**Background**

People with an above-knee amputation need a leg that holds them when they stand, sit down or stumble, yet swings freely at each step. Prosthetic clinics need a complete above-knee prosthetic leg, from socket to foot, with an electronically controlled knee. They fit it to each wearer and align it with ordinary hex keys.

**Goals**

- Carry a wearer of 125 kg, with 1.2 times body weight on the ball of the foot (125 mm ahead of the shin tube) at each step.
- Resist bending with 100 N m at any knee angle up to 95°.
- Bend to at least 110° for kneeling, and straighten by itself when the leg hangs free.
- If power or control fails, resist bending and still let the leg straighten.
- Run 40 hours on a charge, and recharge overnight with no cover to open.

**Constraints**

- Volume: 1,500 legs a year, each with a socket shaped to its wearer's limb.
- Mass with shoe and sock: 3.95 kg at most.
- Knee and shin no wider than 100 mm, to go under trousers.
- First size: knee axis 520 mm above the sole of the foot, within 5 mm; shoe size 42.
- Fits the clinics' modular parts: 34 mm shin tube; four-hole socket face with M6 on a 36 mm square; pyramid couplings with a 25 mm dome radius, four flats at 14°, 18 mm across the top, held by four M8 set screws.
- Both couplings can be tilted at least 6° in any direction.
- Outdoor use from −10 to 40 °C; protection to IP22.

**Design reasoning**

**What the leg has to carry**

Push-off is 1.2 × 125 kg × 9.81 = 1,470 N. At 125 mm ahead of the tube it puts 184 N m on ankle and tube. The tube stands 4 mm behind the knee axis, so the knee sees 1,470 N × 121 mm = 178 N m, and this straightens it. Bending is the other case: 100 N m, held by the knee's brake.

**Design decisions**

1. **The knee resists and is not driven.** A driven knee that adds 10 J a stride, one stride a second for 10 hours, needs 100 Wh. That is about half a kilogram of cells before any motor. Resistance alone covers the brief.

2. **The brake is a hydraulic cylinder in the shin.** It stands on a pivot 187 mm below and 7 mm behind the knee axis and pushes on a 28 mm crank. Its lever is 20 mm with the knee straight, 28 mm at most and 17.3 mm at 95°. So 100 N m needs up to 5.8 kN. Air at 1 MPa would need an 86 mm bore, which fills the shin. A 22 mm oil piston (380 mm²) needs 15.2 MPa; a 20 mm one would need 18.4 MPa. A relief valve opens at 16 MPa, or 6.1 kN, which gives 122 N m straight and 105 N m at 95°.

3. **Two rotary spools set the oil.** One meters bending, the other straightening, and check balls refill each side of the piston. A solenoid that takes 0.5 W to hold its setting would empty a 7.4 Wh cell in 15 hours. A pressure-balanced spool behind a 64:1 gearhead should hold without current. Each motor gives 0.02 N m at 1,200°/s, so a full 90° takes 75 ms. The load is seal friction, which is to be measured.

4. **A sprung plunger takes up the rod's volume and the oil's expansion.** The rod's 46 mm stroke moves the 24 mm plunger 8 mm. Warming 35 ml of oil from 20 to 100 °C adds about 2 ml, or 4.3 mm, and 5 mm is left. Cooling to −10 °C takes 1.6 mm of the 3.5 mm at the other end.

5. **A spring under the piston straightens the leg.** It still pushes 47 N with the knee straight. With 13 N from the reservoir's pressure on the rod, at 20 mm, that is 1.2 N m.

6. **A single axle in needle bearings.** The 12 mm axle is hardened 100Cr6. With the 6.1 kN shared by two bearings, 3.05 kN acts 8.4 mm outside the head: 25 N m, or 150 MPa. The head is 41.8 mm wide, two 1 mm washers leave 0.3 mm of end play, and the knee is 88 mm over its caps.

7. **Stops inside the frame.** They work the same with any socket. The head's nose lands on a polyurethane pad at a mean 31 mm from the axis: 5.7 kN on about 600 mm², or 9.6 MPa. A second pad stops bending at 124°, before the crank's dead centre at 128°. A rubber bumper on the calf catches a socket that is full behind.

8. **The frame is one investment casting in A356-T6.** It is 290 mm tall and hollow, with a bridge for the pads, ribs to the lower pivot and a slit neck. Milling from the solid would waste most of the block and could hardly reach behind the bridge. Walls start at 1.8 mm and thicken beside the bridge and toward the neck.

9. **Tube and couplings.** The 34 mm tube in 7075 has 2.5 mm of wall and sits 49 mm deep in the neck. At its receiver's seat the section modulus is 1,670 mm³, so 184 N m gives 110 MPa. The pyramids are 42CrMo4, each on four M6 bolts that clamp with 52 kN. At the knee these bolts straddle the axle, so a key reaches them through the frame's open back. That leaves 0.8 mm of metal between bolt hole and axle bore; whether this lasts is not yet calculated. The tube receiver reaches an estimated 415 MPa at push-off with its set screws tight, and this returns at every step. 7075 yields at 503 MPa but stands only 160 MPa for long life, so the receiver is titanium Ti-6Al-4V, which is heavier and dearer but stands about 500 MPa. The socket adapter grips its pyramid in the same way, under 178 N m, but is still 7075: its stress is to be worked out, and above 160 MPa it must be titanium too.

10. **Steel keel, aluminium heel leaf.** The keel is 50 mm wide and tapers from 6.1 to 4.5 mm, in hardened and peened 42CrMo4. Push-off acts 126 mm from its seat: 185 N m on 310 mm³, or 600 MPa. A 5.4 mm root would see 770 MPa, but an estimated 920 to 970 MPa with the load on the toe instead of the ball, and a broken keel means a fall. So the root is 5.4 × √(970/770) = 6.1 mm, which stiffens the foot. With 6 mm of thread the ankle bolts' heads would cut 0.5 mm into this keel; they reach 7 mm into the pyramid and clear it by 0.4 mm. An aluminium leaf held to 150 MPa would be 12 mm thick at its root and bend under 4 mm even when tapered, against about 7.5 mm for the steel one. A carbon laminate would be lighter; I take metal of controlled thickness and pay in mass. At the heel, a rubber wedge of 180 N/mm gives about 8 mm at 1,470 N.

11. **Electronics.** Strain gauges in the tube receiver's waist read the load, and an encoder facing a magnet in the axle reads the angle. At 45 mA the 2 Ah cell lasts 44 hours. A coil on the calf charges it at 0.25 A. The servo board on the damper has its own controller and a 0.47 F reserve. If supply or orders fail, it sets high bending resistance and free straightening.

12. **Leads stay inside.** None crosses the knee axis. The servo lead crosses to the damper in a slack loop near the lower pivot. The load sensor's lead passes a grommet in the frame's floor to a plug pair in the tube. The tube's own lead is coiled, so the tube can be drawn out and unplugged.

**Making 1,500 a year**

- Socket: printed in PA12 to each limb's scan, so no mould is needed; tumbled, then sealed airtight. The wall thins from 5 to 3.5 mm toward the brim.
- Frame: cast, then bored for bearings, stubs and tube in the T6 state. Each casting is radiographed and dye tested.
- Knee head, socket adapter, ankle block, heel leaf, valve block, rod eye: milled from 7075.
- Barrel, liner, rod guide, end cap, tube: turned from 7075; the liner is honed and hard anodised.
- Tube receiver: turned from titanium Ti-6Al-4V.
- Pyramids, crank pin, stubs, rod, relief valve, spools: turned from tempered 42CrMo4; rod and spools are ground.
- Piston: phosphor bronze. Plunger: acetal. Valve couplings and magnet holder: brass. All are turned.
- Covers, cases and stop pads: injection moulded with draft. Heel wedge: moulded rubber. Foot shell: soft polyurethane moulded round a loose last.
- Bought: bearings, bushes, seals, balls, gear motors, cell, coil, gauges, silicone liner, suction valve and standard screws.

**Assembly and service**

1. Build the damper, fit its valves and motors, and fill it under vacuum.
2. Press the bearing cups into the frame; fit pads, cell, boards, coil and leads.
3. Plug in the tube, push it home and tighten two M5 clamp screws.
4. Lower the damper in and screw in its two pivot stubs.
5. Fit head, washers and axle. Torque the pyramid's bolts only now, since they close the bore on the axle.
6. Fit crank pin, clip and caps.
7. Add foot and socket, and align them with the set screws.

The fitter can draw the tube. Changing the cell is a workshop job.

**Check against the brief**

Two changes named below are still to be worked out, and the model that follows has neither: a thicker frame wall, and return springs for the valves. They, the sums and tests still open above and below, and the buyer's answer on mass, hold up the release.

- 125 kg and push-off: to be tested. The frame is close, at an estimated 80 MPa against 90 to 110 MPa for long life, so each casting is radiographed and dye tested. A break drops the wearer, so the wall must also grow where stress peaks, which adds mass; where and by how much is to be worked out.
- 100 N m to 95°: not shown yet. The sum gives 105 N m at the worst angle, but only if the relief valve never opens below 15.2 MPa; the spread of its setting, and the spools' leakage with hot oil, are to be measured. The moment falls to 61 N m at 110°.
- 110° of bend: met, 124° at the knee's own stop. A socket full behind may meet the bumper sooner.
- Straightens by itself: 1.2 N m calculated; to be tested cold.
- Safe on power loss: to be tested. If the servo board or a motor itself fails: missed, as the bending valve can stay open. Both spools need return springs to their safe ends, and then no longer hold without current; room in the bracket, torque against the gearheads and extra current are to be worked out. A jammed gearhead could still keep the bending valve open, so the gearheads need a life test.
- 40 hours: 44 calculated without the valves' return springs, whose current may add 5 mA at most; to be tested. That takes all 2 Ah from a new, warm cell, but the knee stops swinging freely at 3.4 V, and cold and age cost more. The cell's size must be worked out again from what is left.
- Overnight charge with no cover to open: at least 8 hours; to be tested.
- Volume: the processes suit 1,500 a year, and each socket is printed to its limb.
- Mass: missed. The estimate is 4.8 kg with shoe and sock against 3.95 kg. Metal frame, foot springs and couplings are the reason. About 0.1 kg of it buys the strength of keel and receiver, the frame's wall will add more, and no cheap swap saves it all. Will the buyer accept the mass, or pay for frame and foot springs in carbon laminate, which saves an estimated 0.5 kg and still misses?
- Width: met, 88 mm against 100 mm.
- Knee height: met, 522 mm, within 515 to 525 mm. Shoe size 42: to be tested. It fits a foot of about 265 mm, and the shoe is 266 mm long inside. A shell just long enough for the springs, 244 mm, would leave 22 mm to spare; this one is 260 mm and leaves 266 − 260 = 6 mm. Its hold in the shoe is to be tested.
- Modular interfaces: met. The tube is 34 mm and the socket face has M6 on a 36 mm square. Both pyramids have a 25 mm dome radius and four flats at 14°, 18 mm across the top, held by four M8 set screws that take a 4 mm hex key.
- 6° of tilt: met. It is 7° fore-and-aft and sideways, and about 6.2° diagonally, where the pyramid's corners meet the receiver's bore.
- −10 to 40 °C: reservoir travel met; damping with cold oil to be tested.
- IP22: to be tested. The frame is open behind, so the main board, cell and servo have hoods and the floor drains.

Other weak spots: load on the toe instead of the ball raises the keel to an estimated 720 to 770 MPa, and the straightening spring comes within 5 mm of solid in kneeling. Both depend on good peening, so keel and spring need a life test at these loads before release.

design.py (build123d, millimetres) builds the pieces and their assembly, and ends with product, the parts list, where each made piece names the folder of its shop programs. Its other words: bodies: what moves as one, the first standing still; joins: how the copies of a body hold; joints: a tree, each at 0 in the pose drawn; holds_by: the pair that keeps a setting, or hand, or load; stops: copies that meet at the end of a range; loops: pins that close a linkage; springs: their two ends; order: each copy with the way it comes from, and how far; show: about six seconds of the product at work; stands: false if it is held, hung or bolted down; mounted: what a wall, door or bench holds; in_place: wound, tied or threaded where it sits; carries: the load of its use; yearly: how many are made in a year; spec: the ratings, loads, sizes and flows of such a product; drives: what moves each axis; harnesses: wires and cables with their ends, holds and runs, cut to length. Part 1 of 4:

FILE: design.py
"""Above-knee prosthetic leg: socket, hydraulic microprocessor knee, sensing tube and sprung foot."""

import functools
import math
from bisect import bisect
from itertools import accumulate

from build123d import *


# Pose. Thigh and shin pieces have their origin on the knee axis: x forward, z up the leg.
KNEE_HEIGHT = 535
KNEE_BENT = 35
KNEE_RANGE = 124
WEARER_KG, KNEE_MOMENT, OIL_BAR = 125, 100, 160  # the moment in N m, held up to 95 degrees; the relief valve opens at that pressure
PUSH_OFF, BALL_X = 1.2, 125  # body weights at each step, on the ball of the foot
PRESS = 0.03  # interference of bearings, bushes and dowels
PLATED_PLAY = 0.045  # of pin and stubs in their bushes, before their nickel

# Frame. Rows: height, back, front, half width, fullness.
FRAME_TOP, FRAME_END, LIP_Z, LIP_X = 30, -260, -103, -57
FRAME_ROWS = [(FRAME_END, -31, 17, 21, 2.1), (-240, -36, 19, 22, 2.1), (-220, -38, 21, 24, 2.2), (-200, -41, 25, 27, 2.5), (-180, -48, 29, 30, 2.7),
              (-160, -56, 32, 33, 2.8), (-140, -62, 35, 35, 2.8), (-115, -65, 38, 36, 2.9), (-60, -63, 42, 35, 3.1), (-20, -58, 45, 34, 3.2),
              (2, -56, 46, 34, 3.2), (18, -54, 44, 34, 3.2), (FRAME_TOP, -52, 39, 33, 3.2)]
FRAME_OPENING = [(-90, LIP_Z), (LIP_X, LIP_Z), (-53, -80, 40), (-39, -59, 40), (-14, -41, 14), (-14, -19, 10), (-20, -10, 16), (-20, 13, 24), (-5, FRAME_TOP + 1), (-90, FRAME_TOP + 1)]
CREASE_D, CREASE = 10, [(-3, 28.7, -36), (-15, 31.1, -68), (-30, 30.7, -91), (-42, 27.8, -106)]  # a low ridge on each flank, along the opening
FRAME_WALL, FRAME_FLOOR, FLOOR_BLEND = 1.8, -207, 4
WALL_SWELL = {FRAME_END: 2.2, -240: 2.2, -220: 2.2, -200: 2, -180: 0.6, -20: 0.6, 2: 0.6}  # more wall at these rows, toward the neck and beside the bridge
EAR_D, EAR_OUT, EAR_STEP, EAR_IN, EAR_BOSS_D = 38, 36.5, 29.5, 22.05, 23
EAR_CONE, EAR_BLEND, CAP_THREAD = 3, 2.5, [(2.05, 6.8), (2.5, 5.5)]  # each boss spreads into its cheek, and the cap's screw holes end short of its root
PIVOT = (-7, -187)  # the damper's lower pivot
PIVOT_PAD_D, PIVOT_OUT, PIVOT_IN = 20, 33, 21.6
PIVOT_BORES = [(13, 7), (14, 6.4)]  # tap drill and thread outside each stub's reamed seat, each with its depth
BUTTRESS_W, BUTTRESS = 30, [(PIVOT_IN, FRAME_FLOOR - 1), (PIVOT_IN, -176, 20), (36, -135), (36, FRAME_FLOOR - 1)]  # leads the damper's force into the neck
CHEEK_W, CHEEK = 56, [(EAR_STEP, 4), (EAR_STEP, -47, 20), (35, -76), (35, 20)]  # carries each ear
LEDGE_W, LEDGE_H, LEDGE_END = 7, 9, -34  # stiffens the lip under the flexion stop
BRIDGE_X, BRIDGE_TOP, BRIDGE_T, BRIDGE_BLEND, BRIDGE_WEB_X, BRIDGE_WEB_END = 22.4, -4.5, 12.5, 4, 22.4, -33  # carries the pads of both stops
BRIDGE_PLAN = [(-20, -28), (42, -28, 23), (42, 28, 23), (-20, 28)]  # where its blends rise to the wall
PAD_T, PAD_PLAY, PAD_SUNK, PAD_X, PAD_W, PAD_CORNER = 3, 0.3, 1.5, (23.5, 40), 41, 10
FLEXION_PAD_L, FLEXION_PAD_SUNK, FLEXION_ARM = 10, 2, 30
CLAMP_X, CLAMP_ZS, CLAMP_SEAT, CLAMP_BORE = -26, (-229, -250), -6, 9
SLIT_W, SLIT_TOP, SLIT_RELIEF_D = 2, -216, 6
DRAIN_AT, DRAIN_D, DRAIN_END, GUTTER_W, GUTTER_FLOOR = (9, -207.5), 4.5, -30, 3, -34  # the slit forks into two holes that drain the floor
LEAD_HOLE_AT, LEAD_HOLE_LEAN, LEAD_GROMMET = (8, -209), 25, (2.3, 6, 6)  # the one way through the floor into the tube
KNEE_CAP_T, KNEE_CAP_OPENING, FLEXION_STOP_T = 2.5, (66, 55, 14), 5

# Tube: the 34 mm modular prosthetic standard.
TUBE_X, TUBE_D, TUBE_WALL, TUBE_TOP, TUBE_PLAY = -4, 34, 2.5, -211, 0.05
TUBE_BORE, TUBE_SEAT_D, TUBE_SEAT_L, GLUE_LINE = TUBE_D - 2 * TUBE_WALL, 29.5, 44, 0.05
TICK_PITCH, TICK_FIRST, TICKS, TICK_R, TICK_DEPTHS = 5, 50, 23, 1, (0.2, 0.1)  # the length scale, on the front, which push-off puts in compression

# Knee head, axle and crank.
HEAD_W, HEAD_TOP, HEAD_BOTTOM, HEAD_WAIST, HEAD_EDGE, FORK_Z = 41.8, 29, -10, 18, 0.5, 3  # its width leaves end play at the thrust washers
NOSE_X, NOSE_Z = PAD_X[1], BRIDGE_TOP - PAD_SUNK + PAD_T
HEAD_OUTLINE = [(22, HEAD_TOP, 4), (NOSE_X, 4, 10), (NOSE_X, NOSE_Z, 0.8), (HEAD_WAIST, NOSE_Z, 5.5), (HEAD_WAIST, HEAD_BOTTOM, 1.2), (-HEAD_WAIST, HEAD_BOTTOM, 1.2),
                (-HEAD_WAIST, FORK_Z, 5.5), (-40, FORK_Z, 3), (-40, HEAD_TOP, 14)]
FORK_W, PIN_RECESS_D, SLOT_W, SLOT_FLOOR = 28, 15, 12.2, -11.5
NOSE_HOLE, NOSE_HOLE_D = (23, 0, 9), 13  # saves weight
CRANK, CRANK_ANGLE = 28, 140  # its dead centre lies at 128 degrees; the fork meets its pad at 124, and the bridge itself before 126
CRANK_AT = (CRANK * math.cos(math.radians(CRANK_ANGLE)), CRANK * math.sin(math.radians(CRANK_ANGLE)))
PIN_D, PIN_GROOVE_D, PIN_GROOVE_W, PIN_GRIP = 8, 7.6, 0.9, FORK_W + 0.1  # groove for a DIN 471 circlip
CIRCLIP_T, CIRCLIP_W, CIRCLIP_LUG, CIRCLIP_GAP, CIRCLIP_HOLE = 0.8, 1.5, (2.4, 3.2), 1.8, 1.2
AXLE_D, AXLE_PLAY, AXLE_HEAD_D, AXLE_HEAD_H, AXLE_DIMPLE, AXLE_SCREW_Y, AXLE_SCREW_L = 12, 0.03, 15, 2, 4.2, 17, 10
AXLE_SCREW_SPOT = (5, HEAD_WAIST - 0.5)  # diameter and floor
MAGNET_D, MAGNET_T, MAGNET_SUNK, HOLDER_D, HOLDER_L, HOLDER_SUNK = 6, 2.5, 1.5, 8, 4.5, 2.5
BEARING_D = 16  # HK1214-2RS
CAP_H, CAP_WALL, CAP_SCREW_R, CAP_TURN, CAP_LEDGE, CAP_PINS = 7.5, 1.5, 13.5, 45, 5.4, [(-9, 0), (9, 0)]
CAP_WIRE_R, CAP_WIRE_D = 14.5, 5.5

# Pyramid and receiver: the modular prosthetic four-screw coupling, heights from the dome's base
DOME_R, DOME_CENTRE, DOME_D = 25, -13, 40
PYRAMID_NECK, PYRAMID_TOP, PYRAMID_W, PYRAMID_D, PYRAMID_ANGLE, PYRAMID_ROOT = 8, 20, 18, 22, 14, 3
BASE_T, BASE_HOLLOW_D, BASE_HOLLOW_TOP = 5, 19, 1
DOWEL_D, DOWEL_SUNK, DOWEL_SOCKET, DOWELS = 4, 5, (4.05, 3.5), [(0, -15), (0, 15)]
# Four M6 of grade 10.9 at 13 N m clamp each base with 52 kN.
PYRAMID_BOLTS, BOLT_HOLE_D, BOLT_ENGAGED = [(x, y) for x in (-10, 10) for y in (-10, 10)], 6.4, 6
BASE_THREAD = [(5, BOLT_ENGAGED + 3), (6, BOLT_ENGAGED + 1.5)]  # tap drill and thread, each with its depth
CROWN_Z = HEAD_TOP + BASE_T
RECEIVER_MOUTH, RECEIVER_ROOF, RECEIVER_D = 4, 22, 29
GRIP_Z, GRIP_SCREW_L = 15.5, 16
ALIGNMENT, GRIP_SLACK, GRIP_OUT = 7, 3.5, 20  # degrees each way; turns of a screw that make room for that, and that take it out
GRIP_R, NECK_R = (PYRAMID_W / 2 - (PYRAMID_TOP - z) * math.tan(math.radians(PYRAMID_ANGLE)) for z in (GRIP_Z, PYRAMID_NECK))

# Socket adapter: a wedge with the standard four-hole face, M6 on a 36 mm square.
ADAPTER_TAIL, ADAPTER_HEEL, ADAPTER_TOP, ADAPTER_WEDGE = (-52, 64.5), -24, (2, 60), 7
HOLLOW_AT, HOLLOW_LEAN, HOLLOW_D = (-37.5, 31.5), 46, 44  # room for the damper's barrel in kneeling, at any alignment
ADAPTER_SIDE = [(26, 24, 8), (-23, 24, 20), (ADAPTER_TAIL[0], 21, 2), (ADAPTER_TAIL[0], 17, 2), (-39, 9, 14)]  # the tail forks round the barrel
ADAPTER_PLAN = [*ADAPTER_SIDE, *((x, -y, r) for x, y, r in ADAPTER_SIDE[::-1])]
FOUR_HOLES = [(x, y) for x in (-18, 18) for y in (-18, 18)]

# Socket, shaped to the wearer's limb
SOCKET_ROWS = [(52, -23, 27, 25, 4), (64, -26, 36, 29, 3.6), (78, -31, 50, 38, 2.8), (92, -37, 60, 49, 2.4), (108, -45, 66, 57, 2.2), (140, -62, 74, 66, 2.1),
               (170, -78, 83, 73, 2.1), (210, -90, 91, 79, 2.1), (270, -95, 95, 83, 2.1), (318, -96, 96, 85, 2.1)]
SOCKET_WALLS, SOCKET_FLOOR, LINER_T = (5, 4.5, 4, 3.5, 3.5, 3.5), 14, 3  # the wall thins toward the brim, which gives a little
LIMB_ROWS = [(83, -10, 30, 20, 2.2), (89, -22, 45, 34, 2.2), (98, -32, 55, 45, 2.2),
             *((z, back + wall, front - wall, half - wall, n) for (z, back, front, half, n), wall in zip(SOCKET_ROWS[4:], SOCKET_WALLS))]
BRIM_R, BRIM_FLARE, BRIM_DROP, BRIM_FROM = 14, 70, 40, 170  # it flares through that angle, and falls so far toward the groin
SEAL_BAND_Z, SEAL_BAND = 165, 0.8  # the liner's band presses on the wall above the valve
ANCHOR_W, ANCHOR_T = 52, 5
VALVE_AT, VALVE_D = (8, 66, 125), 16

# Foot and trainer: origin under the tube, in the sole of the foot. Rows: x, half width, underside, top, fullness.
SOLE_Z = -522
FOOT_ROWS = [(-86, 31, -8, 66, (3.5, 5)), (-44, 33, -8, 68, (3.5, 5)), (10, 34, -8, 68, (3.5, 5)), (45, 36, -8, 58, (3.5, 5)), (80, 40, -8, 43, (3, 5)),
             (115, 42, -8, 33, (2.8, 5)), (174, 37, -8, 23, (2.8, 5))]
FOOT_PARTING, FOOT_TOP, FOOT_WALL, HEEL_LIP, TOE_LIP, FOOT_PLAY = 10, 56, 2.5, 4, 10, 0.8
TOE_GROOVES, TOE_GROOVE = [(14, 132), (1, 134), (-11, 131), (-22, 126)], (2, 1)  # y and start of each; width and depth
BLADE_W, HEEL_SPRING_T, HEEL_SPRING_Z, HEEL_SPRING_X = 50, 5, FOOT_WALL, (-70, 161)
KEEL_LOW, ANKLE_Z = HEEL_SPRING_Z + HEEL_SPRING_T, 52
# The keel rises backward from its toe pad; its lengths run from there. Push-off bends it 7.5 mm, and it stores 5.5 J at 600 MPa
KEEL_TOE_X, KEEL_SLOPE, KEEL_T, KEEL_TOE_T, KEEL_CORNER = 118, 6, 6.1, 4.5, 12
KEEL_PAD_L, KEEL_TAPER, KEEL_ROOT, KEEL_END = 22, -34, -120, -158
KEEL_BOLTS, KEEL_BOLT_L, KEEL_HOLE_D = [(-148, -10), (-148, 10)], 20, 8.4  # M8 of grade 10.9 at 32 N m
ANKLE_W, ANKLE_TOP, ANKLE_BOLT_L, TAIL_X, TAIL_Z, TAIL_T, TAIL_ROOT = DOME_D + 1, ANKLE_Z - BASE_T, 20, -64, 39, 4, 2
ANKLE_SEAT, ANKLE_SEAT_D, ANKLE_HOLE_D = ANKLE_TOP + BOLT_ENGAGED + 1 - ANKLE_BOLT_L, 11, 12  # one turn deeper in the pyramid, so that the heads clear the keel
HORN_W, HORN_X, HORN_Z, HORN_T, HORN_RISE = 11, 100, 24.2, 6.8, 1.5  # its underside rises toward the keel's seat; the keel meets its tip at 2,900 N
ANKLE_SIDE = [(HORN_X, HORN_W / 2), (28, HORN_W / 2, 20), (10, ANKLE_W / 2, 20), (TAIL_X, ANKLE_W / 2, 10)]
ANKLE_PLAN = [*ANKLE_SIDE, *((x, -y, *r) for x, y, *r in ANKLE_SIDE[::-1])]
WEDGE, WEDGE_HOLE_D, WEDGE_HOLE_PITCH = (23, 38, 9), 6, 16
WEDGE_X = TAIL_X + WEDGE[0] / 2
BLADE_SCREWS = [(130, -12), (130, 12)]
RECEIVER_SHOULDER, RECEIVER_TOP, RECEIVER_BORE, RECEIVER_ROOT, WAIST_BORE, WAIST_TOP = 48, 84, 18, 1.5, 26, 40
GAUGE, GAUGE_Z = (8, 10, 0.6), 33
TUBE_END = SOLE_Z + ANKLE_Z + RECEIVER_SHOULDER
TREAD_ROWS = [(-110, 12, -18, 4, 2.5), (-104, 28, -28, 14, 3), (-88, 42, -32, 19, 3.6), (-60, 48, -33, 17, 4), (-8, 47, -31, 12, 4),
              (12, 46, -18, 10, 4), (45, 50, -25, 10, 4), (95, 55, -28, 10, 4), (135, 54, -24, 16, 4),
              (165, 44, -16, 27, 3.5), (181, 28, -7, 28, 3), (187, 12, 3, 22, 2.5)]
UPPER_ROWS = [(-94, 41, -6, 96, 3.2), (-50, 43, -6, 104, 3.2), (0, 43, -6, 122, 2.8), (40, 45, -6, 124, 2.4), (75, 48, -6, 92, 2.4), (105, 50, -6, 60, 2.6), (135, 49, -6, 50, 2.6), (182, 45, -6, 44, 2.6)]
COLLAR_LINE = [(-120, 90), (-66, 90, 12), (-42, 72, 25), (-8, 74, 25), (14, 96, 20), (32, 140), (-120, 140)]
EYELETS, LACE_D, LACE_ARCH = [(50, 24, 107), (60, 24, 99), (70, 24, 89), (81, 24, 78), (94, 24, 64)], 4, (118, 106, 93, 79)
LACE_END = [(60, 2, 109), (70, -21, 97), (83, -34, 68), (89, -50, 25), (90, -56, -17)]
TONGUE = [(33, 116), (50, 116), (45, 130, 20), (48, 143, 2), (39, 143, 3)]
OVERLAY_W, OVERLAY_T = 6, 1.2
OVERLAYS = [((-100, 52), (-30, 55)), ((-30, 55), (22, 90)), ((-48, 16), (42, 79)), ((10, 10), (60, 66)), ((58, 9), (82, 54)), ((96, 13), (156, 29)), ((156, 29), (160, 50))]  # heel counter, side ribs, toe cap
SOCK_ROWS = [(FOOT_TOP, -50, 34, 30, 2.3), (78, -50, 30, 30, 2.2), (92, -46, 28, 29, 2.1), (102, -42, 25, 26, 2), (112, -45, 26, 28, 2), (122, -39, 24, 25, 2), (134, -45, 27, 28, 2), (144, -44, 25, 27, 2)]

# Damper: origin on the lower pivot, z along the rod
BORE, ROD_D, ROD_PLAY, ROD_L, PISTON_L = 22, 10, 0.08, 71, 11
GLIDE_RING, GLIDE_RING_Z, GUIDE_BAND, GUIDE_BAND_Z = (17.1, BORE, 2), 7.8, (18.9, BORE, 3.8), 3.1  # root, outside and width; each groove is 0.2 wider
GLIDE_RING_T, PISTON_O_RING = 0.95, (17, 1.8)  # the O-ring lies still under the glide ring and presses it on the liner
SPRING_SPIGOT_D, SPRING_SPIGOT_L = 16.5, 2.5
EYE_R, EYE_W, EYE_L, EYE_BORE, EYE_STUD, PISTON_STUD = 9, 12, 18, 10, 8, 11
EYE_THREAD_L, EYE_DRILL_L = 9, 10.7  # the drill's point stays short of the bush's seat
BLOCK_BOTTOM, BLOCK_STEP, BLOCK_TOP, BLOCK_BACK, BLOCK_HALF = -12, 23, 58, -37, 20
BLOCK_PLAN = [(BLOCK_HALF, -BLOCK_HALF, 19), (BLOCK_HALF, BLOCK_HALF, 19), (BLOCK_BACK, BLOCK_HALF, 7), (BLOCK_BACK, -BLOCK_HALF, 7)]
BLOCK_FOOT = [(15.5, -BLOCK_HALF, 8), (15.5, BLOCK_HALF, 8), (-15.5, BLOCK_HALF, 8), (-15.5, -BLOCK_HALF, 8)]
CHAMBER_FLOOR, LINER_SEAT, RETURN_FLOOR, BARREL_THREAD_END, BARREL_SEAL_Z, BARREL_SEAL_D = 34, 39, 43, 46, 55, 34.4
LINER_D, LINER_TOP, LINER_PORT = 25, 121, 117
SEAL_RAMP = 1.9  # of 15 degrees, where a seal enters a bore
BARREL_D, BARREL_BORE, BARREL_END, BARREL_ROOF, BARREL_TOP, BARREL_PINS = 32, 27, 48, 132, 138, 11.5
GUIDE_SPIGOT, GUIDE_GROOVE, ROD_SEAL_D, ROD_SEAL_H = 2, 3.5, 18, 5
WIPER_D, WIPER_H, WIPER_LIP_D, WIPER_LIP = 16, 2.6, 14, 1  # the closed groove of a snap-in wiper
WIPER_Z = BARREL_TOP - WIPER_LIP - WIPER_H
GUIDE_BUSH = (ROD_D, 12, 7)
RESERVOIR_D, RESERVOIR_ROOF, RESERVOIR_RELIEF, PLUNGER_L, PLUNGER_POCKET, PLUNGER_GROOVE = 24, 30, 5.5, 16, 11, 13.5
END_CAP_D, END_CAP_L, END_CAP_SEAT, END_CAP_PINS, VENT_D, SPRING_POCKET_D = 26, 7, 0.5, 4.5, 3.4, 19.5
PLUNGER_BOTTOM, PLUNGER_HIGH, PLUNGER_TOP = BLOCK_BOTTOM + END_CAP_L, 8, 11.5  # its stops, free from -15 to 100 C, and its place with the knee straight at 20 C
CORD, GROOVE_W, GROOVE_DEPTH = 1.5, 2, 1.2  # O-rings, squeezed by a fifth
SPOOL_X, CHECK_X, VALVE_YS = -28.5, -20.5, (-7, 7)  # the flexion valve, then the extension valve
PORT_D, PORT_ZS, GALLERY_Z, PLUG_D, PLUG_SEAT_D = 3.3, (36.5, 45), 27.5, 4, 3.95
DRILLINGS = [(VALVE_YS[0], PORT_ZS[0], 32), (VALVE_YS[1], PORT_ZS[1], 25), *((y, GALLERY_Z, 33) for y in VALVE_YS)]  # y, z, depth from the back
FILL_Z, FILL_BORES = PORT_ZS[1], [(2.5, 23), (4.2, 7.5), (5, 6.2)]  # way, tap drill and M5 thread, each with its depth
SPOOL_D, SPOOL_PLAY, SPOOL_LAND, SPOOL_SLOT = 7, 0.015, 4.5, (6.3, 2.5)
COUPLING_D, COUPLING_SLOT, COUPLING_PLAY = 7.7, (4.6, 2), 0.03  # it floats 0.3 each way
SPOOL_GROOVE, SPOOL_GROOVE_D, SPOOL_GROOVE_W = 53, 5.25, 1.4  # a turning O-ring, squeezed by a tenth
SPOOL_COLLAR, SPOOL_HEAD, SPOOL_TOP, SPOOL_HEAD_D, SPOOL_WASHER = 58.4, 61.4, 64.5, 11.5, (3.2, 5.6, 0.5)
FLUTE_W, FLUTE_WEB, DRAIN_RISE, BALANCE_D = 3, 2.8, 4.2, 1.8
METER_W, METER_FLOOR, METER_TURN = 0.4, 2.6, -15
VALVE_TRAVEL, STOP_PIN_D, STOP_PIN_L, STOP_R, STOP_ANGLE, STOP_TRACK_W = 90, 2, 6, 5.2, 135, 2.5
STOP_PINS = [(SPOOL_X + STOP_R * math.cos(math.radians(STOP_ANGLE)), y + STOP_R * math.sin(math.radians(STOP_ANGLE))) for y in VALVE_YS]
RING_MAGNET = (8, 11, 3)
CHECK_D, CHECK_SEAT, THROAT_D, BALL_D, CHECK_PIN_L, CHECK_PLUG_L, CHECK_PLUG_TOP = 5, 31, 3.2, 4, 16, 6, BLOCK_TOP - 0.5
BALL_Z = CHECK_SEAT + math.sqrt(BALL_D ** 2 - THROAT_D ** 2) / 2
BALL_NEST = 1.3  # from a ball's middle to the end of its spring
CHECK_SPRING_Z = BALL_Z + BALL_NEST
RELIEF_D, RELIEF_TOP, RELIEF_SEAT, RELIEF_THROAT, RELIEF_SCREW_TOP, RELIEF_SCREW_L = 10, 53, 51, 1.5, 35.3, 5
RELIEF_FLANGE_D, RELIEF_FLANGE_T = 21, 0.5  # lies under the extension spring
SPRING_SEAT = CHAMBER_FLOOR + RELIEF_FLANGE_T
RELIEF_BALL_Z = RELIEF_SEAT - math.sqrt(BALL_D ** 2 - RELIEF_THROAT ** 2) / 2
BUSH_D, STUB_D, STUB_SEAT_D, STUB_HEAD_D, STUB_HEAD_H, STUB_L, STUB_KEY, STUB_CAP_D = 10, 8, 12, 18, 2, 19.5, 5, 12
STUB_THREAD, STUB_THREAD_L, STUB_RELIEF = PIVOT_BORES[1][0], 5.3, 1.7
STUB_SHOULDER = PIVOT_OUT - BLOCK_HALF - 1.05
BRACKET_H, BRACKET_T, BRACKET_FRONT, BRACKET_BACK, BRACKET_HALF, BRACKET_SPAN = 10.5, 3.5, -22, -35.6, 18.4, 26.4
BRACKET_SCREWS, BRACKET_DOWELS = ([(x, y) for y in (-15.8, 15.8)] for x in (-30, -25.5))
BRACKET_DOWEL_D, BRACKET_DOWEL_L, BRACKET_DOWEL_SUNK, BRACKET_DOWEL_PLAY = 2, 6, 4.2, 0.02
BRACKET_PLAN = [(BRACKET_FRONT, -BRACKET_HALF, 1), (BRACKET_FRONT, BRACKET_HALF, 1), (BRACKET_BACK, BRACKET_HALF, 6), (BRACKET_BACK, -BRACKET_HALF, 6)]
MOTOR_D, MOTOR_L, MOTOR_NOSE, MOTOR_PITCH = 10, 28, 6, 0.5
SERVO_CASE, CASE_SCREW_Z = (31, 2 * BLOCK_HALF, 44), BRACKET_H - BRACKET_T / 2
SOUND_HOLE_D, SOUND_HOLE_X, SOUND_HOLE_ZS = 2.5, -17.5, (31, 35, 39)

# Springs: wire, outside diameter, active coils, free length
EXTENSION_SPRING, RESERVOIR_SPRING, CHECK_SPRING, RELIEF_SPRING = (1.6, 20.5, 10.25, 119.5), (2, 19, 5, 42), (0.3, 3.6, 16, 19.5), (0.9, 4.8, 9, 14.8)

# Electronics
MAIN_BOARD, MAIN_HOLES = (30, 84, 1.2), [(x, y) for x in (-11.5, 11.5) for y in (-24, 38.5)]
CARRIER_AT, CARRIER_LEAN, CARRIER_T, CARRIER_H = (37.4, -64), 4, 1.5, 7
MAIN_SOCKETS = {"J1": (1, 18), "J2": (1, -31), "J3": (-1, -8), "J5": (-1, 26)}  # edge and height of those that face sideways
HOOD_WALL, BOARD_COVER = 1.2, (33.6, 88, 13.2)
SERVO_BOARD_T, SERVO_HOLES, SERVO_SOCKET_Y = 1, [(-15.1, 4.5), (15.1, 4.5)], 12.5
SERVO_OUTLINE = [(-17.8, 1, 1), (17.8, 1, 1), (17.8, 41, 2), (7, 41, 1), (7, 32, 1), (-2.4, 32, 1), (-2.4, 41, 1), (-17.8, 41, 2)]
LOAD_BOARD_D, LOAD_BOARD_T, LOAD_HOLES, LOAD_PADS_X = 28.4, 1, [(0, -11.5), (0, 11.5)], 6
ANGLE_BOARD_T, ANGLE_OUTLINE = 0.8, [(-12, -7, 2), (14, -7, 1), (16.5, -3, 1), (16.5, 3, 1), (14, 7, 1), (-12, 7, 2)]
CELL, CELL_AT, CELL_PAD_T, CELL_LEAD_Y = (38, 62, 8), (-13, -31.7, -114), 1.5, -25  # below the sweep of the socket adapter
CELL_CASE = (CELL[0] + 3.4, CELL[1] + 3.4, CELL_PAD_T + CELL[2] + HOOD_WALL)
VIBRATOR_AT, TUBE_PLUG_Z = (0, -32), -292
CLIP_W, CLIP_BORE, CLIP_CENTRE, WALL_CLIP_AT, BLOCK_CLIP_AT = 8, 2.7, 2.4, (10, 31, -120), (-16, BLOCK_HALF, 42)
CELL_NETS, COIL_NETS, VIBRATOR_NETS = ("CELL", "NTC", "GND"), ("+5V", "GND"), ("+3V3", "VIBRATOR")  # each socket's pins, from 1 on
ANGLE_NETS, LOAD_NETS = ("SENSORS", "GND", "ANGLE"), ("SENSORS", "GND", "TOE", "HEEL")
GAUGE_NETS = [("SENSORS", "GND", net + "_P", net + "_N") for net in LOAD_NETS[2:]]
SERVO_NETS = ("VBAT", "GND", "ORDER", "REPORT")
MOTOR_NETS = ("FLEXION_1", "FLEXION_2", "EXTENSION_2", "EXTENSION_1")

# Charging pad on the back of the calf.
CHARGER_AT, CHARGER_LEAN, CHARGER_D, CHARGER_H, CHARGER_WALL, CHARGER_SCREW_R = (-48, -183), 20, 32, 6, 1.5, 19.5
CHARGER_OUTLINE, CHARGER_FLANGE, CHARGER_RING_D = [(0, -27, 5), (24.5, 0, 13), (0, 27, 5), (-24.5, 0, 13)], 1.9, 25
COIL_D, COIL_T, COIL_WIRE_D, COIL_MAGNET = 26, 3.5, 6, (8, 2)  # the charger clings to the magnet


def pin_place(bent):
    """The crank pin, seen from the lower pivot, with the knee bent so far."""
    turn = math.radians(CRANK_ANGLE + bent)
    return CRANK * math.cos(turn) - PIVOT[0], CRANK * math.sin(turn) - PIVOT[1]


def plunger_z(length):
    """The reservoir's plunger gives way to the rod as the damper shortens."""
    return PLUNGER_HIGH - (math.hypot(*pin_place(0)) - length) * (ROD_D / RESERVOIR_D) ** 2


DAMPER_L = math.hypot(*pin_place(KNEE_BENT))
DAMPER_LEAN = math.degrees(math.atan2(*pin_place(KNEE_BENT)))
PISTON_Z = DAMPER_L - EYE_L - ROD_L - PISTON_L
PLUNGER_Z = plunger_z(DAMPER_L)
EXTENSION_FITTED = PISTON_Z - SPRING_SEAT
RESERVOIR_FITTED = PLUNGER_Z + PLUNGER_POCKET - BLOCK_BOTTOM - END_CAP_SEAT
CHECK_FITTED = CHECK_PLUG_TOP - CHECK_PLUG_L - CHECK_SPRING_Z
RELIEF_FITTED = RELIEF_BALL_Z - BALL_NEST - RELIEF_SCREW_TOP

# Faces that pieces sit on.
UPRIGHT = Plane((0, 0, 0), x_dir=(0, 0, 1), z_dir=(0, 1, 0))
SOCKET_FACE = Pos(ADAPTER_TOP[0], 0, ADAPTER_TOP[1]) * Rot(0, ADAPTER_WEDGE, 0)
BACKWARD = Plane((0, 0, 0), x_dir=(0, -1, 0), z_dir=(-1, 0, 0)).location
CHARGER_FACE = Pos(CHARGER_AT[0], 0, CHARGER_AT[1]) * Rot(0, -CHARGER_LEAN, 0) * BACKWARD
CARRIER_FACE = Pos(CARRIER_AT[0], 0, CARRIER_AT[1]) * Rot(0, CARRIER_LEAN, 0) * BACKWARD
FILL_FACE = Pos(BLOCK_BACK, 0, FILL_Z) * BACKWARD
CASE_SCREW_FACE = Pos(BRACKET_BACK, 0, CASE_SCREW_Z) * BACKWARD
SOUND_HOLES = [Plane((SOUND_HOLE_X, -BLOCK_HALF, z), z_dir=(0, -1, 0)).location for z in SOUND_HOLE_ZS]
HOLLOW_FACE = Pos(HOLLOW_AT[0], 0, HOLLOW_AT[1]) * Rot(0, -HOLLOW_LEAN, 0)
LEAD_HOLE = Pos(LEAD_HOLE_AT[0], 0, LEAD_HOLE_AT[1]) * Rot(0, LEAD_HOLE_LEAN, 0)
AXLE_SCREW_FACE = Pos(0, AXLE_SCREW_Y) * BACKWARD
KNEELING = Rot(0, -KNEE_RANGE, 0)  # the head, seen from the shin
FLEXION_FACE = KNEELING * Pos(-FLEXION_ARM, 0, FORK_Z - PAD_T)
KEEL_FACE = Pos(KEEL_TOE_X, 0, KEEL_LOW) * Rot(0, KEEL_SLOPE, 0)
KEEL_SEAT = KEEL_FACE * Pos(0, 0, KEEL_T)
KEEL_HEEL = (KEEL_SEAT * Pos(KEEL_END, 0)).position
TOE_PAD = Rot(0, -KEEL_SLOPE, 0)  # seen from the keel
SIDES, FLIP = (-1, 1), Rot(180, 0, 0)
OUTWARD = {side: Rot(-90 * side, 0, 0) for side in SIDES}
CAP_FACE = {side: Pos(0, side * EAR_OUT, 0) * Rot(0, CAP_TURN, 0) * OUTWARD[side] for side in SIDES}
CELL_FACE = Pos(CELL_AT) * OUTWARD[1]
WALL_CLIP_FACE, BLOCK_CLIP_FACE = Pos(WALL_CLIP_AT) * OUTWARD[-1], Pos(BLOCK_CLIP_AT) * OUTWARD[1]
GRIP_FACES = [Rot(0, 0, turn) * Pos(GRIP_R, 0, GRIP_Z) * Rot(0, 90 + PYRAMID_ANGLE, 0) for turn in (0, 90, 180, 270)]
ON, UNDER = (Align.CENTER, Align.CENTER, Align.MIN), (Align.CENTER, Align.CENTER, Align.MAX)


def loft_section(x, y0, y1, z0, z1, n, mid, slope, side):
    """The outline across X at x: y0 to y1 wide at height mid, z0 to z1 high. n: 2 an ellipse, 3 full, 6 nearly square; (above, below) if they differ. Both halves lean in from mid by slope, the draft."""
    y, half, edges = (y0 + y1) / 2, (y1 - y0) / 2, []
    for high, power in zip((z1 - mid, z0 - mid), n if isinstance(n, tuple) else (n, n)):
        if abs(high) < 1e-6:
            edges.append(Edge.make_line((x, y1, mid), (x, y0, mid)))
            continue
        lean = min(slope * abs(high), 0.6 * half)
        turns = [k * math.pi / 400 for k in range(401)]
        rise = [abs(math.sin(t)) ** (2 / power) if 0 < k < 400 else 0 for k, t in enumerate(turns)]
        fine = [Vector(x, y + (half - lean * r) * math.copysign(abs(math.cos(t)) ** (2 / power), math.cos(t)), mid + high * r) for t, r in zip(turns, rise)]
        run = [0, *accumulate((b - a).length for a, b in zip(fine, fine[1:]))]
        spots = [(bisect(run, s := run[-1] * k / 12) - 1, s) for k in range(1, 12)]
        points = [fine[0], *(fine[i] + (fine[i + 1] - fine[i]) * ((s - run[i]) / (run[i + 1] - run[i])) for i, s in spots), fine[-1]]
        ways = [Vector(0, -lean, way * high).normalized() * (run[-1] / 12) for way in (1, -1)]
        edges.append(Edge.make_spline(points, ways, parameters=list(range(13)), scale=False))
    return Wire([edges[side < 0], Edge.make_line((x, y0, mid), (x, y1, mid))] if side else edges)


def rounded(s, depth, how):
    """Rows that close the end s over depth: a "dome", a barrel about "y" or "z" (which narrows at its tip, for draft), or "flat" with an edge of that radius."""
    x, y0, y1, z0, z1, n, mid = s
    y, out = (y0 + y1) / 2, []
    for f in (0.12, 0.2, 0.3, 0.4, 0.5, 0.6, 0.7, 0.8, 0.87, 0.93, 0.97, 0.99, 1):
        fy, fz = {"dome": (f, f), "y": (1, f), "z": (f, 1 - (1 - f) ** 4 * 1.3), "flat": (1, 1)}[how]
        edge = abs(depth) * (1 - f) * (how == "flat")
        out.append((x + depth * (1 - math.sqrt(1 - f * f)), y + (y0 - y) * fy + edge, y + (y1 - y) * fy - edge, mid + (z0 - mid) * fz + edge, mid + (z1 - mid) * fz - edge, n, mid))
    return out


def even(rows):
    """Rows at even steps, on curves that pass through the given ones and never overshoot them: a loft through uneven sections bulges."""
    flat = [(*r[:5], *(r[5] if isinstance(r[5], tuple) else (r[5], r[5])), r[6]) for r in rows]
    steps = [math.hypot(b[0] - a[0], max(abs(v - u) for u, v in zip(a[1:5], b[1:5]))) for a, b in zip(flat, flat[1:])]
    rates = [[(v - u) / h for u, v in zip(a, b)] for a, b, h in zip(flat, flat[1:], steps)]
    slopes = [rates[0], *([2 * p * q / (p + q) if p * q > 0 else 0 for p, q in zip(a, b)] for a, b in zip(rates, rates[1:])), rates[-1]]
    out, count = [], min(max(round(sum(steps) / 9), 30), 44)
    for i in range(count):
        s, k = i * sum(steps) / (count - 1), 0
        while k < len(steps) - 1 and s > steps[k]:
            s, k = s - steps[k], k + 1
        t, h = s / steps[k], steps[k]
        r = [(1 + 2 * t) * (1 - t) ** 2 * a + t * (1 - t) ** 2 * h * p + t * t * (3 - 2 * t) * b + t * t * (t - 1) * h * q for a, b, p, q in zip(flat[k], flat[k + 1], slopes[k], slopes[k + 1])]
        out.append((*r[:5], (r[5], r[6]), r[7]))
    return out


def laid(rows, wall, start, end, past):
    rows = [(*r[:5], r[5] if len(r) > 5 else 2.5, r[6] if len(r) > 6 else (r[3] + r[4]) / 2) for r in rows]
    if wall:
        slope = lambda k, i: (rows[min(k + 1, len(rows) - 1)][i] - rows[max(k - 1, 0)][i]) / (rows[min(k + 1, len(rows) - 1)][0] - rows[max(k - 1, 0)][0])
        rows = [(r[0], *(r[i] + wall * math.hypot(1, slope(k, i)) * (1 if i % 2 else -1) for i in range(1, 5)), *r[5:]) for k, r in enumerate(rows)]
    for way, how in ((1, start), (-1, end)):
        first, rest = (rows[0], rows[1:]) if way > 0 else (rows[-1], rows[-2::-1])
        first = (first[0] + way * (wall if how else -past * bool(wall)), *first[1:])
        rows = ((rounded(first, way * max(how[0] - wall, 1), how[1]) if how else [first]) + rest)[::way]
    return even(rows)


def body(rows, wall=0.0, start=None, end=None, side=0, past=1.0, draft=1.5, at=Plane.XY):
    """A smooth solid along X through rows (x, y0, y1, z0, z1, n, mid); n and mid may be left off; mid = z0 (a flat bottom) is for solid bodies with square or dome ends only.
    start, end: (depth, "dome", "y", "z" or "flat") closes that end inside the first or last x, round or with an edge radius, and the next row lies further in than depth; None cuts it square and leaves it open.
    With wall: the room inside, which runs past an open end. side: 1 or -1 gives only what lies above or below mid; a room then reaches 1 past it, so that a half shell is the one less the other. at: where X, Y and Z lie."""
    rows = [(*r[:6], r[6] - side * bool(wall)) for r in laid(rows, wall, start, end, past)]
    near = [(rows[max(k - 1, 0)], rows[min(k + 1, len(rows) - 1)]) for k in range(len(rows))]
    steep = [min(math.hypot(1, max(abs(b[1] - a[1]), abs(b[2] - a[2])) / (b[0] - a[0])), 4) for a, b in near]
    return Solid.make_loft([at * loft_section(*r, math.tan(math.radians(draft)) * s, side) for r, s in zip(rows, steep)])


def upright(rows):
    return [(z, back, front, -half, half, n, 0) for z, back, front, half, n in rows]


def standing(rows, wall=0.0, **ends):
    """A smooth symmetric body along z."""
    return body(upright(rows), wall, draft=0, at=UPRIGHT, **ends)


def lying(rows, mid=None, **ends):
    """A smooth symmetric body along x, widest at the height mid."""
    return body([(x, -half, half, low, high, n, (low + high) / 2 if mid is None else mid) for x, half, low, high, n in rows], **ends)


def outline(corners, plane=Plane.XY):
    """A sketch through corners (x, y) or (x, y, radius)."""
    with BuildSketch(plane, mode=Mode.PRIVATE) as sketch:
        Polygon(*[corner[:2] for corner in corners], align=None)
        for x, y, radius in (corner for corner in corners if len(corner) == 3):
            fillet(sketch.vertices().sort_by_distance((x, y, 0))[0], radius)
    return sketch.sketch


def cord(d, points, side=1):
    """A round strand through points, or with side -1 its mirror image."""
    with BuildPart(mode=Mode.PRIVATE) as strand:
        with BuildLine():
            path = Spline(*[(x, side * y, z) for x, y, z in points])
        with BuildSketch(Plane(path @ 0, x_dir=Vector(0, -side, 0).project_to_plane(Plane((0, 0, 0), z_dir=path % 0)), z_dir=path % 0)):
            Circle(d / 2)
        sweep()
    return strand.part


def turn(corners, mode=Mode.ADD):
    """Revolves a half section of (radius, z) about z."""
    revolve(outline(corners, Plane.XZ), Axis.Z, mode=mode)


def bore(d, z0, z1, *places, mode=Mode.SUBTRACT):
    """A round hole from z0 to z1 along the z of each place."""
    with Locations(*(places or [(0, 0, 0)])), Locations((0, 0, (z0 + z1) / 2)):
        Cylinder(d / 2, abs(z1 - z0), mode=mode)


def boss(d, z0, z1, *places):
    bore(d, z0, z1, *places, mode=Mode.ADD)


def lead_in(d, z, size, *places, up=1):
    """A 45 degree chamfer in the mouth of a hole that opens up (1) or down (-1) at z."""
    with Locations(*(places or [(0, 0, 0)])), Locations(Pos(0, 0, z) * Rot(90 - 90 * up, 0, 0)):
        Cone(d / 2 - 0.2, d / 2 + size, size + 0.2, align=UNDER, mode=Mode.SUBTRACT)


def groove(d, z, width=GROOVE_W, depth=GROOVE_DEPTH):
    """A groove round a diameter d, with its middle at z."""
    turn([(d / 2 - depth, z - width / 2), (d / 2 + 1, z - width / 2), (d / 2 + 1, z + width / 2), (d / 2 - depth, z + width / 2)], Mode.SUBTRACT)


def receiver_seat(z):
    """The hollow of a pyramid receiver whose dome has its base at z: room, spherical seat and four M8 threads."""
    bore(RECEIVER_D, z, z + RECEIVER_ROOF)
    with Locations((0, 0, z + DOME_CENTRE)):
        Sphere(DOME_R, rotation=(0, 0, 45), mode=Mode.SUBTRACT)
    bore(8, 0, 36, *[Pos(0, 0, z) * face for face in GRIP_FACES])


def dowel_seats(z):
    """The reamed holes for a pyramid's dowels, in a face at z."""
    bore(DOWEL_D - PRESS, z - DOWEL_SUNK, z, *DOWELS)
    bore(DOWEL_D - 0.2, z - DOWEL_SUNK - 1, z, *DOWELS)


def hood(size, corner, inset=0.0):
    """A drafted hood of that length, width and height, or with inset the room in it."""
    with BuildPart() as shape:
        with BuildSketch():
            RectangleRounded(size[0] - 2 * inset, size[1] - 2 * inset, corner - inset)
        extrude(amount=size[2] - inset, taper=1)
        fillet(shape.edges().group_by(Axis.Z)[-1], 1.6 - inset)
    return shape.part


def notch(width, height):
    """A drafted notch for the rim of a hood, through a wall that faces x."""
    with BuildPart() as gap:
        foot = width / 2 + height * math.tan(math.radians(3))
        extrude(outline([(-foot, 0), (foot, 0), (width / 2, height, 1), (-width / 2, height, 1)], Plane.YZ), 2, both=True)
    return gap.part


# Thigh

def limb_rows(rows, wall=0.0):
    return laid(upright(rows), wall, None, None, -wall)


def limb_ring(row, out=0.0, up=0.0):
    """A section round the limb, moved out and up; toward the brim it slants."""
    z, back, front, _, half, (n, _), _ = row
    drop, points = BRIM_DROP * max(0, (z - BRIM_FROM) / (SOCKET_ROWS[-1][0] - BRIM_FROM)) ** 2, []
    for angle in range(0, 360, 10):
        x, y = math.cos(math.radians(angle)), math.sin(math.radians(angle))
        r = (abs(x) ** n + abs(y) ** n) ** (-1 / n)
        points.append(Vector((back + front) / 2 + ((front - back) / 2 + out) * r * x, (half + out) * r * y, z + up - drop * (1 + r * y) / 2))
    return Wire([Edge.make_spline(points, periodic=True, parameters=list(range(len(points) + 1)))])


def brim_rings(lift):
    """The sections up the flare and those round its edge, so far off the socket's inner face."""
    top, half, end = limb_rows(LIMB_ROWS)[-1], SOCKET_WALLS[-1] / 2, math.radians(BRIM_FLARE)
    flare = CenterArc((BRIM_R, 0), BRIM_R + lift, 180, -BRIM_FLARE)
    edge = CenterArc((BRIM_R - (BRIM_R - half) * math.cos(end), (BRIM_R - half) * math.sin(end)), abs(half + lift), 180 - BRIM_FLARE, -180)
    return [[limb_ring(top, (arc @ (k / 6)).X, (arc @ (k / 6)).Y) for k in range(7)] for arc in (flare, edge)]


def limb_cup(*runs):
    """A cup lofted through runs of sections: up its outside, over its brim and down its inside."""
    walls = [face for run in runs for face in Shell.make_loft(run).faces()]
    return Solid(Shell([Face(runs[0][0]), *walls, Face(runs[-1][-1])])).fix()


def make_socket():
    (flare, edge), (underside, _) = brim_rings(0), brim_rings(-SOCKET_WALLS[-1])
    outside, inside = ([limb_ring(row) for row in limb_rows(rows)] for rows in (SOCKET_ROWS, LIMB_ROWS))
    cup, valve = limb_cup(outside, underside, edge[::-1], flare[::-1], inside[::-1]), Pos(VALVE_AT) * OUTWARD[1]
    valve_boss = valve * Cylinder(VALVE_D / 2 + 6, 14, align=UNDER) - standing(SOCKET_ROWS, 2)
    with BuildPart() as socket:
        add([cup, valve_boss])
        split(bisect_by=Plane(SOCKET_FACE))
        with BuildSketch(Plane(SOCKET_FACE).offset(SOCKET_FLOOR)):
            RectangleRounded(ANCHOR_W + 1, ANCHOR_W + 1, 8.5)
        extrude(amount=30, mode=Mode.SUBTRACT)
        bore(6.6, -1, SOCKET_FLOOR, *[SOCKET_FACE * Pos(hole) for hole in FOUR_HOLES])
        bore(VALVE_D + 0.2, -20, 0, valve)
    return socket.part


def make_socket_liner():
    """Its cuff is turned over the brim, and its band seals the suction."""
    (flare, edge), (cuff, cuff_edge), rows = brim_rings(0), brim_rings(LINER_T), limb_rows(LIMB_ROWS)
    band = bisect(rows, (SEAL_BAND_Z,))
    outside = [limb_ring(row, SEAL_BAND * (k == band)) for k, row in enumerate(rows)]
    inside = [*(limb_ring(row) for row in limb_rows(LIMB_ROWS, LINER_T)[:-1]), cuff[0]]
    return limb_cup(outside[:band], outside[band - 1:band + 2], outside[band + 1:], flare, edge, [edge[-1], cuff_edge[-1]], cuff_edge[::-1], cuff[::-1], inside[::-1])


def make_suction_valve():
    with BuildPart() as valve:
        turn([(0, -6), (VALVE_D / 2, -6), (VALVE_D / 2, 0), (12, 0), (12, 3, 1.5), (6, 3), (6, 6, 1.5), (0, 6)])
    return valve.part


def make_socket_anchor():
    with BuildPart() as anchor:
        with BuildSketch():
            RectangleRounded(ANCHOR_W, ANCHOR_W, 8)
            Circle(13, mode=Mode.SUBTRACT)
        extrude(amount=ANCHOR_T)
        bore(6.6, 0, ANCHOR_T, *FOUR_HOLES)
        lead_in(6.6, ANCHOR_T, 3.42, *FOUR_HOLES)
    return anchor.part


def make_socket_adapter():
    mouth = CROWN_Z + RECEIVER_MOUTH
    with BuildPart() as adapter:
        extrude(outline(ADAPTER_PLAN, Plane.XY.offset(mouth)), 40)
        chamfer(adapter.edges().group_by(Axis.Z)[0], 2)
        split(bisect_by=Plane(SOCKET_FACE), keep=Keep.BOTTOM)
        extrude(outline([(ADAPTER_HEEL, mouth), ADAPTER_TAIL, (ADAPTER_TAIL[0], mouth)], Plane.XZ), 30, both=True, mode=Mode.SUBTRACT)
        bore(HOLLOW_D, 0, 50, HOLLOW_FACE)
        receiver_seat(CROWN_Z)
        holes = [SOCKET_FACE * Pos(hole) for hole in FOUR_HOLES]
        bore(6, -12.5, 0, *holes)
        bore(5, -15, 0, *holes)
    return adapter.part


def pyramid_blank():
    with BuildPart() as blank:
        with Locations((0, 0, DOME_CENTRE)):
            Sphere(DOME_R)
        bore(DOME_D, -BASE_T, PYRAMID_NECK, mode=Mode.INTERSECT)
        boss(PYRAMID_D, PYRAMID_NECK, PYRAMID_TOP)
        rims = blank.edges().filter_by(GeomType.CIRCLE).group_by(Axis.Z)
        chamfer(rims[0] + rims[-1], 0.3)
        fillet(blank.edges().filter_by(GeomType.CIRCLE).sort_by_distance((0, 0, PYRAMID_NECK))[0], PYRAMID_ROOT - 0.5)
        turn([(0, -BASE_T), (BASE_HOLLOW_D / 2, -BASE_T), (BASE_HOLLOW_D / 2, BASE_HOLLOW_TOP, 2), (0, BASE_HOLLOW_TOP)], Mode.SUBTRACT)
    return blank.part


def make_pyramid():
    """Its neck is solid, and each flat runs out in a radius."""
    blank = pyramid_blank()
    with BuildPart() as pyramid:
        add(blank)
        for plane in (Plane.XZ, Plane.YZ):
            for side in SIDES:
                flank = [(side * NECK_R, PYRAMID_NECK, PYRAMID_ROOT), (side * DOME_D, PYRAMID_NECK), (side * DOME_D, PYRAMID_TOP), (side * PYRAMID_W / 2, PYRAMID_TOP)]
                extrude(outline(flank, plane), DOME_D, both=True, mode=Mode.SUBTRACT)
        for d, depth in BASE_THREAD:
            bore(d, -BASE_T, depth - BASE_T, *PYRAMID_BOLTS)
        bore(DOWEL_SOCKET[0], -BASE_T, DOWEL_SOCKET[1] - BASE_T, *DOWELS)
    return pyramid.part


def nose_plan(back, width, play=0.0, corner=1.5):
    """The head's nose from above, and the pad under it."""
    x0, x1, y = back - play, NOSE_X + play, width / 2 + play
    return [(x0, -y, corner + play), (x1, -y, PAD_CORNER + play), (x1, y, PAD_CORNER + play), (x0, y, corner + play)]

def make_knee_head():
    """Its nose stops extension and its fork flexion. The pyramid's bolts straddle the axle, so that a key reaches them through the frame's open back."""
    axle, pin = OUTWARD[1], Pos(CRANK_AT[0], 0, CRANK_AT[1]) * OUTWARD[1]
    with BuildPart() as head:
        extrude(outline(HEAD_OUTLINE, Plane.XZ), HEAD_W / 2, both=True)
        cheeks = head.edges().group_by(Axis.Y)
        chamfer(cheeks[0] + cheeks[-1], HEAD_EDGE)
        extrude(outline(nose_plan(-50, HEAD_W)), 40, both=True, mode=Mode.INTERSECT)
        with Locations((SLOT_FLOOR - 20, 0, 0)):
            Box(40, SLOT_W, 80, mode=Mode.SUBTRACT)
        bore(AXLE_D, -HEAD_W, HEAD_W, axle)
        bore(PIN_D, -HEAD_W, HEAD_W, pin)
        for side in SIDES:
            lead_in(AXLE_D, side * HEAD_W / 2, 0.5, axle, up=side)
            bore(PIN_RECESS_D, side * FORK_W / 2, side * HEAD_W, pin)
        bore(BOLT_HOLE_D, HEAD_BOTTOM, HEAD_TOP, *PYRAMID_BOLTS)
        dowel_seats(HEAD_TOP)
        bore(4, 0, HEAD_WAIST, AXLE_SCREW_FACE)
        bore(*AXLE_SCREW_SPOT, 40, AXLE_SCREW_FACE)
        bore(NOSE_HOLE_D, -HEAD_W, HEAD_W, Pos(NOSE_HOLE) * OUTWARD[1])
    return head.part


def make_knee_axle():
    """Its head stops it short of the encoder; the cone of the set screw then draws the dimple, and so the axle, to its place."""
    r, head = (AXLE_D - AXLE_PLAY) / 2, -EAR_OUT - AXLE_HEAD_H
    with BuildPart() as axle:
        turn([(0, head), (AXLE_HEAD_D / 2 - 0.5, head), (AXLE_HEAD_D / 2, head + 0.5), (AXLE_HEAD_D / 2, -EAR_OUT), (r, -EAR_OUT), (r, EAR_OUT - 0.8), (r - 0.4, EAR_OUT), (0, EAR_OUT)])
        groove(AXLE_D, 0.5 - EAR_OUT, 1, 0.2)  # grinding relief
        bore(HOLDER_D + 0.1, EAR_OUT - HOLDER_SUNK, EAR_OUT)
        with Locations(Pos(-AXLE_DIMPLE, 0, AXLE_SCREW_Y) * BACKWARD):
            Cone(0, 3, 3, align=ON, mode=Mode.SUBTRACT)
    return axle.part


def make_magnet_holder():
    """Brass keeps the encoder's magnet off the steel axle."""
    with BuildPart() as holder:
        boss(HOLDER_D, 0, HOLDER_L)
        chamfer(holder.edges().filter_by(GeomType.CIRCLE), 0.3)
        bore(MAGNET_D + 0.1, HOLDER_L - MAGNET_SUNK, HOLDER_L)
    return holder.part


def make_crank_pin():
    r, end = (PIN_D - PLATED_PLAY) / 2, -PIN_GRIP - 2.5
    with BuildPart() as pin:
        turn([(0, end), (r - 0.5, end), (r, end + 0.5), (r, 0), (5.5, 0), (5.5, 1), (5, 1.5), (0, 1.5)])
        groove(PIN_D, -PIN_GRIP - PIN_GROOVE_W / 2, PIN_GROOVE_W, (PIN_D - PIN_GROOVE_D) / 2)
        groove(PIN_D, -PIN_GROOVE_W / 2, PIN_GROOVE_W, 0.2)  # relief under the head
    return pin.part


# Shin

@functools.cache
def frame_skin():
    return standing(FRAME_ROWS)


@functools.cache
def frame_outside():
    """The frame's skin with its pads, before it is opened and hollowed."""
    skin, creases = frame_skin(), [cord(CREASE_D, CREASE, side) for side in SIDES]
    with BuildPart() as outside:
        add(skin)
        add(creases)
        boss(EAR_D, -EAR_OUT, EAR_OUT, OUTWARD[1])
        boss(PIVOT_PAD_D, -PIVOT_OUT, PIVOT_OUT, Pos(PIVOT[0], 0, PIVOT[1]) * OUTWARD[1])
        extrude(outline(CHARGER_OUTLINE, Plane(CHARGER_FACE)), -12)
    return outside.part


def bridge_well(z, way):
    """The room above (1) or below (-1) the bridge: its floor at z sweeps up into the wall all round."""
    with BuildPart() as well:
        extrude(outline(BRIDGE_PLAN, Plane((0, 0, z), x_dir=(1, 0, 0), z_dir=(0, 0, way))), 30, taper=-15)
        fillet(well.edges().group_by(Axis.Z)[0 if way > 0 else -1], BRIDGE_BLEND)
    return well.part


def pad_bridge():
    """A deep beam from cheek to cheek, whose rear web takes the flexion stop. It blends into cheeks and wall on every side."""
    y, under = EAR_STEP + 0.2, BRIDGE_TOP - BRIDGE_T
    near, far = ((KNEELING * Pos(-r, 0, FORK_Z - PAD_T + FLEXION_PAD_SUNK)).position for r in (BRIDGE_X, 60))
    above, below = bridge_well(BRIDGE_TOP, 1), bridge_well(under, -1)
    rooms = []
    for corners in ([(-20, 40), (-20, near.Z), (near.X, near.Z), (BRIDGE_X, -13, BRIDGE_X - 2), (BRIDGE_X, 40)], [(-20, far.Z), (far.X, far.Z), (2 * near.X - far.X, 2 * near.Z - far.Z), (-20, 10)]):
        with BuildPart() as behind:
            extrude(outline(corners, Plane.XZ), y, both=True)
            ends = behind.edges().group_by(Axis.Y)
            fillet(ends[0] + ends[-1], BRIDGE_BLEND)
        rooms.append(behind.part)
    with BuildPart() as ahead:
        with Locations((BRIDGE_WEB_X + 20, 0, under + 0.2)):
            Box(40, 2 * y, 40, align=UNDER)
        fillet(ahead.edges().group_by(Axis.X)[0], BRIDGE_BLEND)
        add(below, mode=Mode.INTERSECT)
    with BuildPart() as beneath:
        with Locations((20, 0, BRIDGE_WEB_END)):
            Box(80, 2 * y + 0.1, 40, align=UNDER)
        fillet(beneath.edges().filter_by(Axis.X), 2 * BRIDGE_BLEND)
    with BuildPart() as bridge:
        with Locations((27, 0, BRIDGE_TOP + 15)):
            Box(50, 80, 55, align=UNDER)
        for room in (above, *rooms, ahead.part, beneath.part):
            add(room, mode=Mode.SUBTRACT)
    return bridge.part


@functools.cache
def frame_room():
    """The room in the frame, less bosses, ribs, ledge, bridge and the lands for carrier, cell and clip."""
    rows = [(z, back + more, front - more, half - more, n) for z, back, front, half, n in FRAME_ROWS for more in [WALL_SWELL.get(z, 0)]]
    hollow, bridge = standing(rows, FRAME_WALL), pad_bridge()
    ledge = Pos(LEDGE_END - 20, 0, LIP_Z) * Box(40, 80, LEDGE_H, align=UNDER) - standing(FRAME_ROWS, LEDGE_W)
    with BuildPart() as room:
        add(hollow)
        split(bisect_by=Plane.XY.offset(FRAME_FLOOR))
        fillet(room.faces().sort_by(Axis.Z)[0].edges(), FLOOR_BLEND)
        for side in SIDES:
            ear = [(0, EAR_IN), (EAR_BOSS_D / 2, EAR_IN), (EAR_BOSS_D / 2, EAR_STEP - EAR_CONE, EAR_BLEND), (EAR_D / 2 - 1, EAR_STEP), (EAR_D / 2 - 1, 40), (0, 40)]
            revolve(outline([(r, side * y, *rest) for r, y, *rest in ear]), Axis.Y, mode=Mode.SUBTRACT)
            for rib, x, width in ((BUTTRESS, PIVOT[0], BUTTRESS_W), (CHEEK, 0, CHEEK_W)):
                extrude(outline([(side * y, *rest) for y, *rest in rib], Plane.YZ.offset(x)), width / 2, both=True, mode=Mode.SUBTRACT)
        add(ledge, mode=Mode.SUBTRACT)
        add(bridge, mode=Mode.SUBTRACT)
        extrude(outline(nose_plan(PAD_X[0], PAD_W, PAD_PLAY), Plane.XY.offset(BRIDGE_TOP - PAD_SUNK)), PAD_T)
        with BuildSketch(FLEXION_FACE):
            RectangleRounded(FLEXION_PAD_L + 2 * PAD_PLAY, PAD_W + 2 * PAD_PLAY, 2 + PAD_PLAY)
        extrude(amount=PAD_T)
        with Locations(CARRIER_FACE):
            Box(60, MAIN_BOARD[1] + 4, 10, align=UNDER, mode=Mode.SUBTRACT)
        with Locations(CELL_FACE):
            Box(CELL_CASE[0] + 0.4, CELL_CASE[1] + 0.4, 10, align=UNDER, mode=Mode.SUBTRACT)
        with BuildSketch(CELL_FACE):
            RectangleRounded(CELL_CASE[0] + 0.6, CELL_CASE[1] + 0.6, 2.5)
        extrude(amount=2, taper=-60)
        bore(CLIP_W + 4, -6, 0, WALL_CLIP_FACE)
    return room.part


@functools.cache
def frame_shell():
    outside, room = frame_outside(), frame_room()
    with BuildPart() as shell:
        add(outside)
        extrude(outline(FRAME_OPENING, Plane.XZ), 50, both=True, mode=Mode.SUBTRACT)
        add(room, mode=Mode.SUBTRACT)
    return shell.part
